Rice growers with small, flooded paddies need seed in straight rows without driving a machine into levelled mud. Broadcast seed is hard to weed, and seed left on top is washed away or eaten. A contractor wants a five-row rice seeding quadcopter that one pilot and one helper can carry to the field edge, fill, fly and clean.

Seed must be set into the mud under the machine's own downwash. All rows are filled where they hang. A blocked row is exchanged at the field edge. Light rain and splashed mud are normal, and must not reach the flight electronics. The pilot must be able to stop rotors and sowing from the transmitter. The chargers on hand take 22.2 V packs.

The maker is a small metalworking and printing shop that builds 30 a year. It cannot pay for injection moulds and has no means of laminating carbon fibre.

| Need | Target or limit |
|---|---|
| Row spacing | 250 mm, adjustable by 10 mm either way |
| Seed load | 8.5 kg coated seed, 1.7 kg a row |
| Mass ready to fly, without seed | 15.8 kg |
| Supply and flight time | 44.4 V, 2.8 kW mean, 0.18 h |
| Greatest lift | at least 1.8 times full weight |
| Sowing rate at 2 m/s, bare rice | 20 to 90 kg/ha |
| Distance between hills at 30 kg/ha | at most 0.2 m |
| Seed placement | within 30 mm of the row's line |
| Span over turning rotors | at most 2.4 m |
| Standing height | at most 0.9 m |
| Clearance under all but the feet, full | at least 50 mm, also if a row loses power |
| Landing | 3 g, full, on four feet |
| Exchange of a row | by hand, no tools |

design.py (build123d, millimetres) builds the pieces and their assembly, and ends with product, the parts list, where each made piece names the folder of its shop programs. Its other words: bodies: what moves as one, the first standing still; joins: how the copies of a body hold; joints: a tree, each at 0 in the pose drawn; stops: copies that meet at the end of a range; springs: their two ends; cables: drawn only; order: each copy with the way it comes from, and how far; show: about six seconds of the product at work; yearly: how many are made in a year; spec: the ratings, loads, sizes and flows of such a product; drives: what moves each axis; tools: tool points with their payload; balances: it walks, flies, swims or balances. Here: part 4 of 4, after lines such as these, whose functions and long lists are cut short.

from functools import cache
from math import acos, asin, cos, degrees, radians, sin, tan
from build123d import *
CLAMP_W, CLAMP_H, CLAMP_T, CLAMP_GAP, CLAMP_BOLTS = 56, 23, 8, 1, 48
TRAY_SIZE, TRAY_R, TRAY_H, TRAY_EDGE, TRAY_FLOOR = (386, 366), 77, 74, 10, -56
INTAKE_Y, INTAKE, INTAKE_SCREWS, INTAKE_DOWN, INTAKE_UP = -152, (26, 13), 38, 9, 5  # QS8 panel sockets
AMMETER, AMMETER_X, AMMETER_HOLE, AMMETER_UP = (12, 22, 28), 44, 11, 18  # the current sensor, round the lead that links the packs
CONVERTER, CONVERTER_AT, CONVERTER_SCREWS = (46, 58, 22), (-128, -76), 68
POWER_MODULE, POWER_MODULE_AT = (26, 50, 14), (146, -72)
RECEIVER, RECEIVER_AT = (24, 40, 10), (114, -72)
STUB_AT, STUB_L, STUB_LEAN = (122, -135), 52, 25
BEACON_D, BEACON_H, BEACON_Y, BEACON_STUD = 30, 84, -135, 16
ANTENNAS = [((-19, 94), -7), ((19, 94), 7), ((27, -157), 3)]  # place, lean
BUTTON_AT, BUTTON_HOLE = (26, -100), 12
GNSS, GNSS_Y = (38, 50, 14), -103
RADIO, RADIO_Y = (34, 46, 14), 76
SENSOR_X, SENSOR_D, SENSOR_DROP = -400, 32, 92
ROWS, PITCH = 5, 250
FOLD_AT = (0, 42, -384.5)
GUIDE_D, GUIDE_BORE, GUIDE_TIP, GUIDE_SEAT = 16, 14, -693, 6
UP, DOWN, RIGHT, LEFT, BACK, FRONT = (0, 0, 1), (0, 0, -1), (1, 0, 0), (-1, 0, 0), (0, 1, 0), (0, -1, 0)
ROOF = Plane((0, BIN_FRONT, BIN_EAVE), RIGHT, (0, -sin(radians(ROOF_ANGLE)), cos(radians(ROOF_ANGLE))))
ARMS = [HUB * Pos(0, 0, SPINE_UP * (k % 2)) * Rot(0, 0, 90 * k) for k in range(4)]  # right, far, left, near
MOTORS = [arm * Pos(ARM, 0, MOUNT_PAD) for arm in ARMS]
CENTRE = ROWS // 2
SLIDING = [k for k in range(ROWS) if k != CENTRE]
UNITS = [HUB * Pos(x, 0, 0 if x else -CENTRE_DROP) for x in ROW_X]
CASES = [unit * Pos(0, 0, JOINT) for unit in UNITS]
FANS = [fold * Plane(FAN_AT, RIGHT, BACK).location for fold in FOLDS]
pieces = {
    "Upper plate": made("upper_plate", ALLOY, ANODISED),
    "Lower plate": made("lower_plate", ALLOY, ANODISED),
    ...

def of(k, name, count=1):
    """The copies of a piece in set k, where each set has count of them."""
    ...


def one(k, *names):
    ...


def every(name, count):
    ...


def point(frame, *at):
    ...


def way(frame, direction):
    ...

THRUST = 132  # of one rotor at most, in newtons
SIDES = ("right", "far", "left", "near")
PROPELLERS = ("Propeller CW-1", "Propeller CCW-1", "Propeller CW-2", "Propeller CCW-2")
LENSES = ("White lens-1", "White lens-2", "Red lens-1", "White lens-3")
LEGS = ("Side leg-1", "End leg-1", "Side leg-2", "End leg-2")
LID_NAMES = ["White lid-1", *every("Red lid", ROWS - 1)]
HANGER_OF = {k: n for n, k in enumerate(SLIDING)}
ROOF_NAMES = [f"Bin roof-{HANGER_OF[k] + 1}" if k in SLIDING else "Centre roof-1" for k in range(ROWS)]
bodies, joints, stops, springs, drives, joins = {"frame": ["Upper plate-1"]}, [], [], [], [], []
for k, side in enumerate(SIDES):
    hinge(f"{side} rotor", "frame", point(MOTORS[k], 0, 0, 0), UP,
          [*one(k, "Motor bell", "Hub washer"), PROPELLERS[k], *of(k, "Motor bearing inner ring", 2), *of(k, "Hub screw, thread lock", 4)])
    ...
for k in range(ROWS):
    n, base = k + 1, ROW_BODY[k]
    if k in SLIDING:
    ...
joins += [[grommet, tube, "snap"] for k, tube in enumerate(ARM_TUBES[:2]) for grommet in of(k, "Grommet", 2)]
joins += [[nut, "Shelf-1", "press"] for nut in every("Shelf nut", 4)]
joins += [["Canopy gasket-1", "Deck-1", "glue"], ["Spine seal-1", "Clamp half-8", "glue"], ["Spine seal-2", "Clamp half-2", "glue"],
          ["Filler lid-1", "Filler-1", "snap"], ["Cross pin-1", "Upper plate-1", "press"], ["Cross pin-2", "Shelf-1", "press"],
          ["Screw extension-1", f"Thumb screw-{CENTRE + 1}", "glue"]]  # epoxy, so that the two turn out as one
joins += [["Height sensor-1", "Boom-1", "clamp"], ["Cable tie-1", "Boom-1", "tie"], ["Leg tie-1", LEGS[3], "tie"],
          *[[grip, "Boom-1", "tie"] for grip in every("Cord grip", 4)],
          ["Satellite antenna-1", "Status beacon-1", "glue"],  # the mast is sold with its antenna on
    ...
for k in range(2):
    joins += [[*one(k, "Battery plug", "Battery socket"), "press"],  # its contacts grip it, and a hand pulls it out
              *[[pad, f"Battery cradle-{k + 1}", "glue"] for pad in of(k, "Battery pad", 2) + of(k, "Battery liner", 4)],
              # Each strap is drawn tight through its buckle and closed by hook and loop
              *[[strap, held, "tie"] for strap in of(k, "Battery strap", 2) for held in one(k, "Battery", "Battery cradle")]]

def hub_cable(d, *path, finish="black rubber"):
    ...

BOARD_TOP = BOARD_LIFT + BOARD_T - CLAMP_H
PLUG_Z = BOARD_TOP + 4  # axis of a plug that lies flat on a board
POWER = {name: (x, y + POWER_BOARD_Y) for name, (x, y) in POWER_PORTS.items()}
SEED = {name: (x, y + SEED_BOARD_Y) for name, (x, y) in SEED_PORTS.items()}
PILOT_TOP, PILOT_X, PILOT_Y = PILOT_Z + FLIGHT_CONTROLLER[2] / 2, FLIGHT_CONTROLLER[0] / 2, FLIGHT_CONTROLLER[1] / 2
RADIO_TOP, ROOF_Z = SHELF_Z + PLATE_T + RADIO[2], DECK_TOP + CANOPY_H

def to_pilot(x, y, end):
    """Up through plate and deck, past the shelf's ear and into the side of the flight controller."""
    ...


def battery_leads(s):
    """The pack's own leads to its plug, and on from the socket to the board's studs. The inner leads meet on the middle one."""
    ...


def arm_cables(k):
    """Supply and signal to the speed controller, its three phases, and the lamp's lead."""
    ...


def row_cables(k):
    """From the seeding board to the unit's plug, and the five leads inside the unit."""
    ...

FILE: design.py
# Electrics
#   44.4 V: two 22.2 V packs in series, so that neither can feed the other or an empty socket. 8 AWG, through anti-spark plugs, to ring lugs
#     on the distribution board's studs. 79 A in a hover with full bins, 63 A as a flight's mean, 230 A at most for seconds.
#     The Hall sensor on the link gives the flight controller current and used charge, and the board gives it each pack's voltage.
#     Each rotor: its 80 A sensorless controller in the tube, by the arm leads (2 x 12 AWG on an XT60, and the throttle pair);
#     three 14 AWG phases on bullet plugs to the motor, 56 A at most. The controller's 12 V outlet lights the lamp. No brakes and no encoders.
#   12 V, 20 A: the converter, behind a sand-filled ceramic fuse, feeds the seeding board. That has a 5 A fuse and a socket for each row.
#     Each row cable (4 x 20 AWG: supply and the RS-485 pair) reaches a row board, which drives the gearmotor from its H bridge (0.4 A, limited
#     to 2 A) and counts its encoder, and which feeds and commands the fan's controller (2.1 A) and, at 5 V, the tube's servo (0.9 A).
#     A row that loses its supply folds its tube by the spring.
#   5 V, 5 A: the power module, behind a second ceramic fuse, feeds the flight controller, and through its ports the control receiver, the
#     satellite receiver, the telemetry radio, the current sensor, the height sensor and the beacon, whose compass stands 140 above the nearest power lead.
#   The stop is the pilot's switch on the transmitter: it cuts the four throttle signals, without which the controllers stop, and the seeding
#     board's enable line, which switches the rows' 12 V off. The button on the canopy only permits arming, and is pressed with the rotors at rest.
#     The rows can be run alone, to calibrate or empty them. Pulling either battery plug cuts everything.
# The arm leads are drawn into their tubes on the bench, and end there in bullet plugs. They, the row cables and the canopy's leads have slack
#   for service and for the rows' travel, and are drawn taut
cables = [
    *battery_leads(-1), *battery_leads(1),
    *[lead for k in range(4) for lead in arm_cables(k)],
    *[lead for k in range(ROWS) for lead in row_cables(k)],
    hub_cable(5, (*POWER["converter"], PLUG_Z), (-70, POWER["converter"][1], PLUG_Z), (CONVERTER_AT[0] + CONVERTER[0] / 2, POWER["converter"][1], -16)),
    hub_cable(6, (-118, CONVERTER_AT[1] + CONVERTER[1] / 2, -14), (-118, -36, -14), (-118, -8, -25), (-118, 8, -25), (-118, 36, -16),
              (-118, SEED["supply"][1], PLUG_Z), (*SEED["supply"], PLUG_Z)),
    hub_cable(3, (*POWER["module"], PLUG_Z), (70, POWER["module"][1], PLUG_Z), (96, POWER["module"][1], -11),
              (POWER_MODULE_AT[0] - POWER_MODULE[0] / 2, POWER["module"][1], -11)),
    hub_cable(3, (POWER_MODULE_AT[0], -54, POWER_MODULE[2] - CLAMP_H), (POWER_MODULE_AT[0], -54, 17), (32, -54, 17), *to_pilot(32, -54, -30)[1:]),
    hub_cable(2.5, (RECEIVER_AT[0], -76, RECEIVER[2] - CLAMP_H), (RECEIVER_AT[0], -76, 10), (100, -57, 10), (38, -57, 10), *to_pilot(38, -57, -16)),
    hub_cable(3, (*POWER["signals"], BOARD_TOP), (*POWER["signals"], 2), (-34, -56, 18), *to_pilot(-34, -56, -30)),
    hub_cable(2.5, (AMMETER_X, INTAKE_Y, AMMETER[2] - CLAMP_H), (AMMETER_X, INTAKE_Y, 16), (*POWER["ammeter"], 16), (*POWER["ammeter"], BOARD_TOP)),
    hub_cable(3, (*SEED["data"], BOARD_TOP), (*SEED["data"], 0), (36, 68, 16), *to_pilot(36, 68, 30)),
    hub_cable(3, (SENSOR_X, SENSOR_D / 2, -50), (SENSOR_X, 38, -50), (SENSOR_X + 2, 28, 0), (-215, 28, 2), (-180, 34, 4), (-140, 38, 19.5),
              (-35, 66, 19.5), *to_pilot(-35, 66, 30)),
    hub_cable(1.8, (*STUB_AT, TRAY_FLOOR + 8), (*STUB_AT, -18), (RECEIVER_AT[0], RECEIVER_AT[1] - RECEIVER[1] / 2, -18)),
    hub_cable(3, (0, GNSS_Y + GNSS[1] / 2, RADIO_TOP - 5), (0, -PILOT_Y, RADIO_TOP - 5)),
    hub_cable(3, (0, RADIO_Y - RADIO[1] / 2, RADIO_TOP - 5), (0, PILOT_Y, RADIO_TOP - 5)),
    hub_cable(2.5, (0, BEACON_Y, ROOF_Z - 9), (0, BEACON_Y, 115), (0, GNSS_Y - 12, 100), (0, GNSS_Y - 12, RADIO_TOP)),
    hub_cable(2.5, (-6, BEACON_Y, ROOF_Z - 9), (-6, BEACON_Y, 120), (-8, -25, 120), (-8, -25, PILOT_TOP)),
    hub_cable(2.5, (*BUTTON_AT, ROOF_Z - 18), (*BUTTON_AT, 116), (8, -25, 116), (8, -25, PILOT_TOP)),
    *[hub_cable(1.8, (x, y, ROOF_Z - 8), (x, y, 130), (x / 2, 0.75 * y, 105), (x / 2, 0.75 * y, RADIO_TOP)) for (x, y), _ in ANTENNAS],
]


# ---- Order of assembly


def put(names, direction=None, travel=30):
    return {"put": list(names), **({"from": list(direction), "travel": travel} if direction else {})}


def built(name, steps, direction=None, travel=30, **more):
    """A group that is built aside and then put in."""
    return [{"group": name, "steps": steps}, {**put([f"@{name}"], direction, travel), **more}]


def wound(names, how="wound"):
    return {"put": list(names), "in_place": how}


def meter_steps(k):
    (felt, rear_felt), outer, inner = of(k, "Felt washer", 2), of(k, "Wheel bearing outer ring", 2), of(k, "Wheel bearing inner ring", 2)
    return [
        put(one(k, "Meter body")), put([felt], FRONT, 45), put([outer[0], inner[0]], FRONT, 45),
        {"put": one(k, "Flap spring"), "path": [[3, 0, 0], [0, 30, 0]]}, {"put": one(k, "Flap"), "path": [[1.5, 0, 0], [0, 30, 0]]},
        put(one(k, "Flap pin"), BACK), put(one(k, "Brush"), BACK), put(one(k, "Wheel shaft"), FRONT, 75), put(one(k, "Seed wheel"), BACK, 40),
        *built(f"meter cover {k + 1}", [put(one(k, "Meter cover")), put([rear_felt], BACK), put([outer[1], inner[1]], BACK)], BACK),
        put(of(k, "Meter screw", 2), BACK), put(one(k, "Shaft clip"), DOWN, 60),
        *built(f"gearmotor {k + 1}", [put(one(k, "Gearmotor plate")), put(one(k, "Gearmotor", "Gearmotor shaft"), FRONT),
                                      put(of(k, "Gearmotor screw, thread lock", 3), BACK)], FRONT),
        put(of(k, "Plate screw", 3), FRONT, 85), put(one(k, "Set screw, thread lock"), UP, 45)]


def unit_steps(k):
    duct = [put(one(k, "Duct")), put(one(k, "Servo case", "Servo output"), RIGHT), put(of(k, "Servo screw", 2), RIGHT),
            *[put(one(k, name), LEFT, 55) for name in ("Servo horn", "Horn screw", "Swivel", "Fold spring", "Spring screw")],
            put(one(k, "Fan motor", "Fan impeller"), FRONT), put(of(k, "Fan screw", 2), FRONT, 45)]
    cover = [put(one(k, "Cover")), put(one(k, "Row board"), BACK), put(of(k, "Row board screw", 4), BACK)]
    roof = built(f"roof {k + 1}", [put([ROOF_NAMES[k]]), put(one(k, "Roof insert"), BACK, 80)], UP)
    hopper = [put(one(k, "Bin")), *roof, *([wound(one(HANGER_OF[k], "Bin bumper"))] if k in SLIDING else [])]
    cover_screws = of(k, "Cover screw", 4)
    return [
        put(one(k, "Housing")), put(one(k, "Row socket"), FRONT, 170), put(one(k, "Socket nut"), BACK), put(one(k, "Inlet screen"), LEFT),
        put(one(k, "Outlet gasket"), UP), *built(f"bin {k + 1}", hopper, UP), put(of(k, "Rear bin screw", 2), DOWN, 170),
        *built(f"duct {k + 1}", duct, FRONT, 170), put(of(k, "Duct screw", 2), BACK),
        *built(f"meter {k + 1}", meter_steps(k), FRONT, 170), put(of(k, "Long meter screw", 2), BACK, 40), put(of(k, "Bin screw", 2), DOWN, 170),
        {"put": one(k, "Fan controller"), "path": [[-1, 0, 0], [0, -100, 0]]},
        *built(f"cover {k + 1}", cover, FRONT), put(cover_screws[:2], LEFT), put(cover_screws[2:], RIGHT),
        put(one(k, "Guide tube"), DOWN), put(one(k, "Tube screw"), BACK), put([LID_NAMES[k]], way(ROOF.location, UP))]


def arm_steps(k):
    out, halves = way(ARMS[k], RIGHT), of(4 + k, "Clamp half", 4)
    motor = [*one(k, "Motor base", "Motor stator", "Motor winding", "Motor bell"), *of(k, "Motor bearing outer ring", 2), *of(k, "Motor bearing inner ring", 2)]
    side = way(ARMS[k], BACK)
    return [
        put(halves[1::2], UP), put(halves[::2], DOWN), put(of(4 + k, "Clamp bolt", 4), UP, 70), put([LEGS[k]], DOWN), put(of(4 + k, "Clamp nut", 4), DOWN),
        put(one(k, "Speed controller"), out, 140),
        *built(f"{SIDES[k]} motor", [put(one(k, "Motor mount")), put(one(k, "Lead bush"), UP), put(motor, UP),
                                     put(of(k, "Motor screw, thread lock", 4), DOWN, 75)], out, 100),
        put([*one(k, "Pin screw, thread lock"), *of(k, "Mount screw, thread lock", 2)], side),
        put([*one(k, "Lamp"), LENSES[k]], out), put(one(k, "Lamp screw"), DOWN)]


spine_halves, boom_halves, deck_screws = of(0, "Clamp half", 8), of(1, "Clamp half", 8), every("Deck screw", 8)
order = [
    put(["Upper plate-1"]), put(["Cross pin-1"], UP), put(["Deck-1"], UP),
    put(every("Battery socket", 2), UP), put(every("Socket screw", 4), DOWN), put(["Canopy gasket-1"], UP), put(spine_halves[::2], UP),
    *built("spine", [put(["Spine-1"]), put(["Grommet-3"], RIGHT, 12), put(["Grommet-4"], LEFT, 12)], UP, 50), put(spine_halves[1::2], UP),
    put(["Spine seal-1"], BACK, 660), put(["Spine seal-2"], FRONT, 660),
    *built("shelf", [put(["Shelf-1"]), put(["Cross pin-2"], UP), put(every("Shelf nut", 4)[::2], RIGHT), put(every("Shelf nut", 4)[1::2], LEFT)], UP),
    put(of(0, "Clamp bolt", 8), UP, 70), put(of(0, "Clamp nut", 8), DOWN),
    put(boom_halves[1::2], DOWN), *built("boom", [put(["Boom-1"]), put(of(0, "Grommet", 2), FRONT, 12)], DOWN, 50),
    put(boom_halves[::2], DOWN), put(of(1, "Clamp bolt", 8), UP, 70),
    put(every("Spacer", 4), DOWN), put(every("Battery cradle", 2), UP), put(deck_screws[:4], UP),
    *built("lower plate", [
        put(["Lower plate-1"]), put(["Centre hanger-1"], DOWN), put(every("Centre screw, thread lock", 2), UP), put(every("Board standoff", 8), UP),
        put(["Distribution board-1", "Seeding board-1", "Converter-1", "Power module-1", "Control receiver-1", "Current sensor-1"], UP),
        put(of(0, "Board screw", 8) + every("Converter screw", 2), UP), put(of(1, "Board screw", 8) + every("Converter nut", 2), DOWN)], DOWN, 60),
    put(of(1, "Clamp nut", 8) + every("Spacer screw", 4), DOWN), wound(of(0, "Cord grip", 2), "tied"),
    put(["Filler-1"], DOWN, 110), put(every("Filler screw", 2), UP), put(["Filler lid-1"], UP),
    put(every("Post", 4), DOWN), put(of(0, "Wave washer", 4), UP), put(deck_screws[4:], UP),
    put(["Hanger-2", "Height sensor-1", "Hanger-1"], LEFT, 520), put(["Hanger-3", "Hanger-4"], RIGHT, 520),
    wound(["Cable tie-1", *of(1, "Cord grip", 2)], "tied"), put(every("Hanger screw", 4), BACK),
    put(every("Shoe", ROWS), DOWN), put(every("Shoe screw, thread lock", 2 * ROWS), DOWN),
    *[step for k in range(4) for step in arm_steps(k)], wound(["Leg tie-1"], "tied"),
    *built("tray", [put(["Tray-1"]), put(["Receiver antenna-1"], DOWN), put(["Antenna nut-4"], UP, 80)], DOWN, 90),
    put(of(1, "Wave washer", 4), DOWN), put(every("Tray screw", 4), DOWN),
    put(["Damping pad-1", "Satellite receiver-1", "Telemetry radio-1"], UP), put(["Flight controller-1"], UP),
    *built("canopy", [
        put(["Canopy-1"]), put(["Status beacon-1", "Satellite antenna-1"], UP),
        put([*every("Telemetry antenna", 2), "Correction antenna-1", "Arming button-1"], UP),
        {"put": ["Beacon nut-1", "Button nut-1", *every("Antenna nut", 2)], "from": list(DOWN), "travel": 140},
        {"put": ["Antenna nut-3"], "path": [[0, 0, -20], [-10, 40, 0], [0, 0, -120]]}], UP, 90),
    put(every("Canopy screw", 4)[::2], LEFT), put(every("Canopy screw", 4)[1::2], RIGHT),
    *[step for k in range(ROWS) for step in built(f"row unit {k + 1}", unit_steps(k), path=[[0, -35, 0], [0, 0, -60]])],
    put([f"Thumb screw-{k + 1}" for k in SLIDING], BACK),
    *built("long thumb screw", [put(["Screw extension-1"]), put(one(CENTRE, "Thumb screw"), BACK)], path=[[0, 13, 0], [36, 0, 0], [0, 0, -60]]),
    put(every("Row plug", ROWS), BACK, 50),
    put(PROPELLERS, UP), put(every("Hub washer", 4), UP), put(every("Hub screw, thread lock", 16), UP),
    put(every("Battery pad", 4) + every("Battery liner", 8), UP, 140), put(every("Battery", 2), UP, 140),
    wound(every("Battery strap", 4), "threaded"), put(every("Battery plug", 2), UP),
]


def working(turns, fold, sown=0):
    """Neighbouring rotors turn opposite ways; the fans start with the wheels."""
    return {**{f"{side} rotor": 360 * turns * (1 if k % 2 else -1) for k, side in enumerate(SIDES)},
            **{f"{name} {k + 1}": value for k in range(ROWS) for name, value in (("tube", fold), ("wheel", 360 * sown), ("fan", 2160 * sown))}}


product = {
    "name": "Five-row rice seeding quadcopter",
    "yearly": 30,
    "pieces": pieces,
    "bodies": bodies,
    "joins": joins,
    "joints": joints,
    "stops": stops,
    "springs": springs,
    "drives": drives,
    # A bin holds 1.8 litres: 1.7 kg of coated seed, or 1.05 kg of bare rice. With all five full, a burst lifts twice the weight
    "tools": [{"on": f"Bin-{k + 1}", "at": point(CASES[k], 0, 0, 110), "payload_kg": 1.7} for k in range(ROWS)],
    "balances": True,
    "cables": cables,
    "order": order,
    "show": [{"move": working(*state), "seconds": seconds, "steady": True}
             for state, seconds in (((5, 0, 1), 1.6), ((9, 90, 1), 1.2), ((10, 90, 1), 0.4), ((14, 0, 1), 1.2), ((19, 0, 2), 1.6))],
    "spec": {"grams": 15800, "volts": 44.4, "watts": 2800, "run_hours": 0.18,
             "loads": [{"on": f"Motor mount-{k + 1}", "newtons": THRUST, "way": list(UP), "at": point(MOTORS[k], 0, 0, 0)} for k in range(4)],
             # The air way of one row; its narrowest place is the ring nozzle round the seed spout
             "flows": [{"of": "air", "bar": 0.008, "in": point(FANS[0], 0, 0, 12), "out": point(UNITS[0], 0, FOLD_AT[1], GUIDE_TIP + 5),
                        "open": {"tube 1": 0}, "bore": 1.2}]},
}
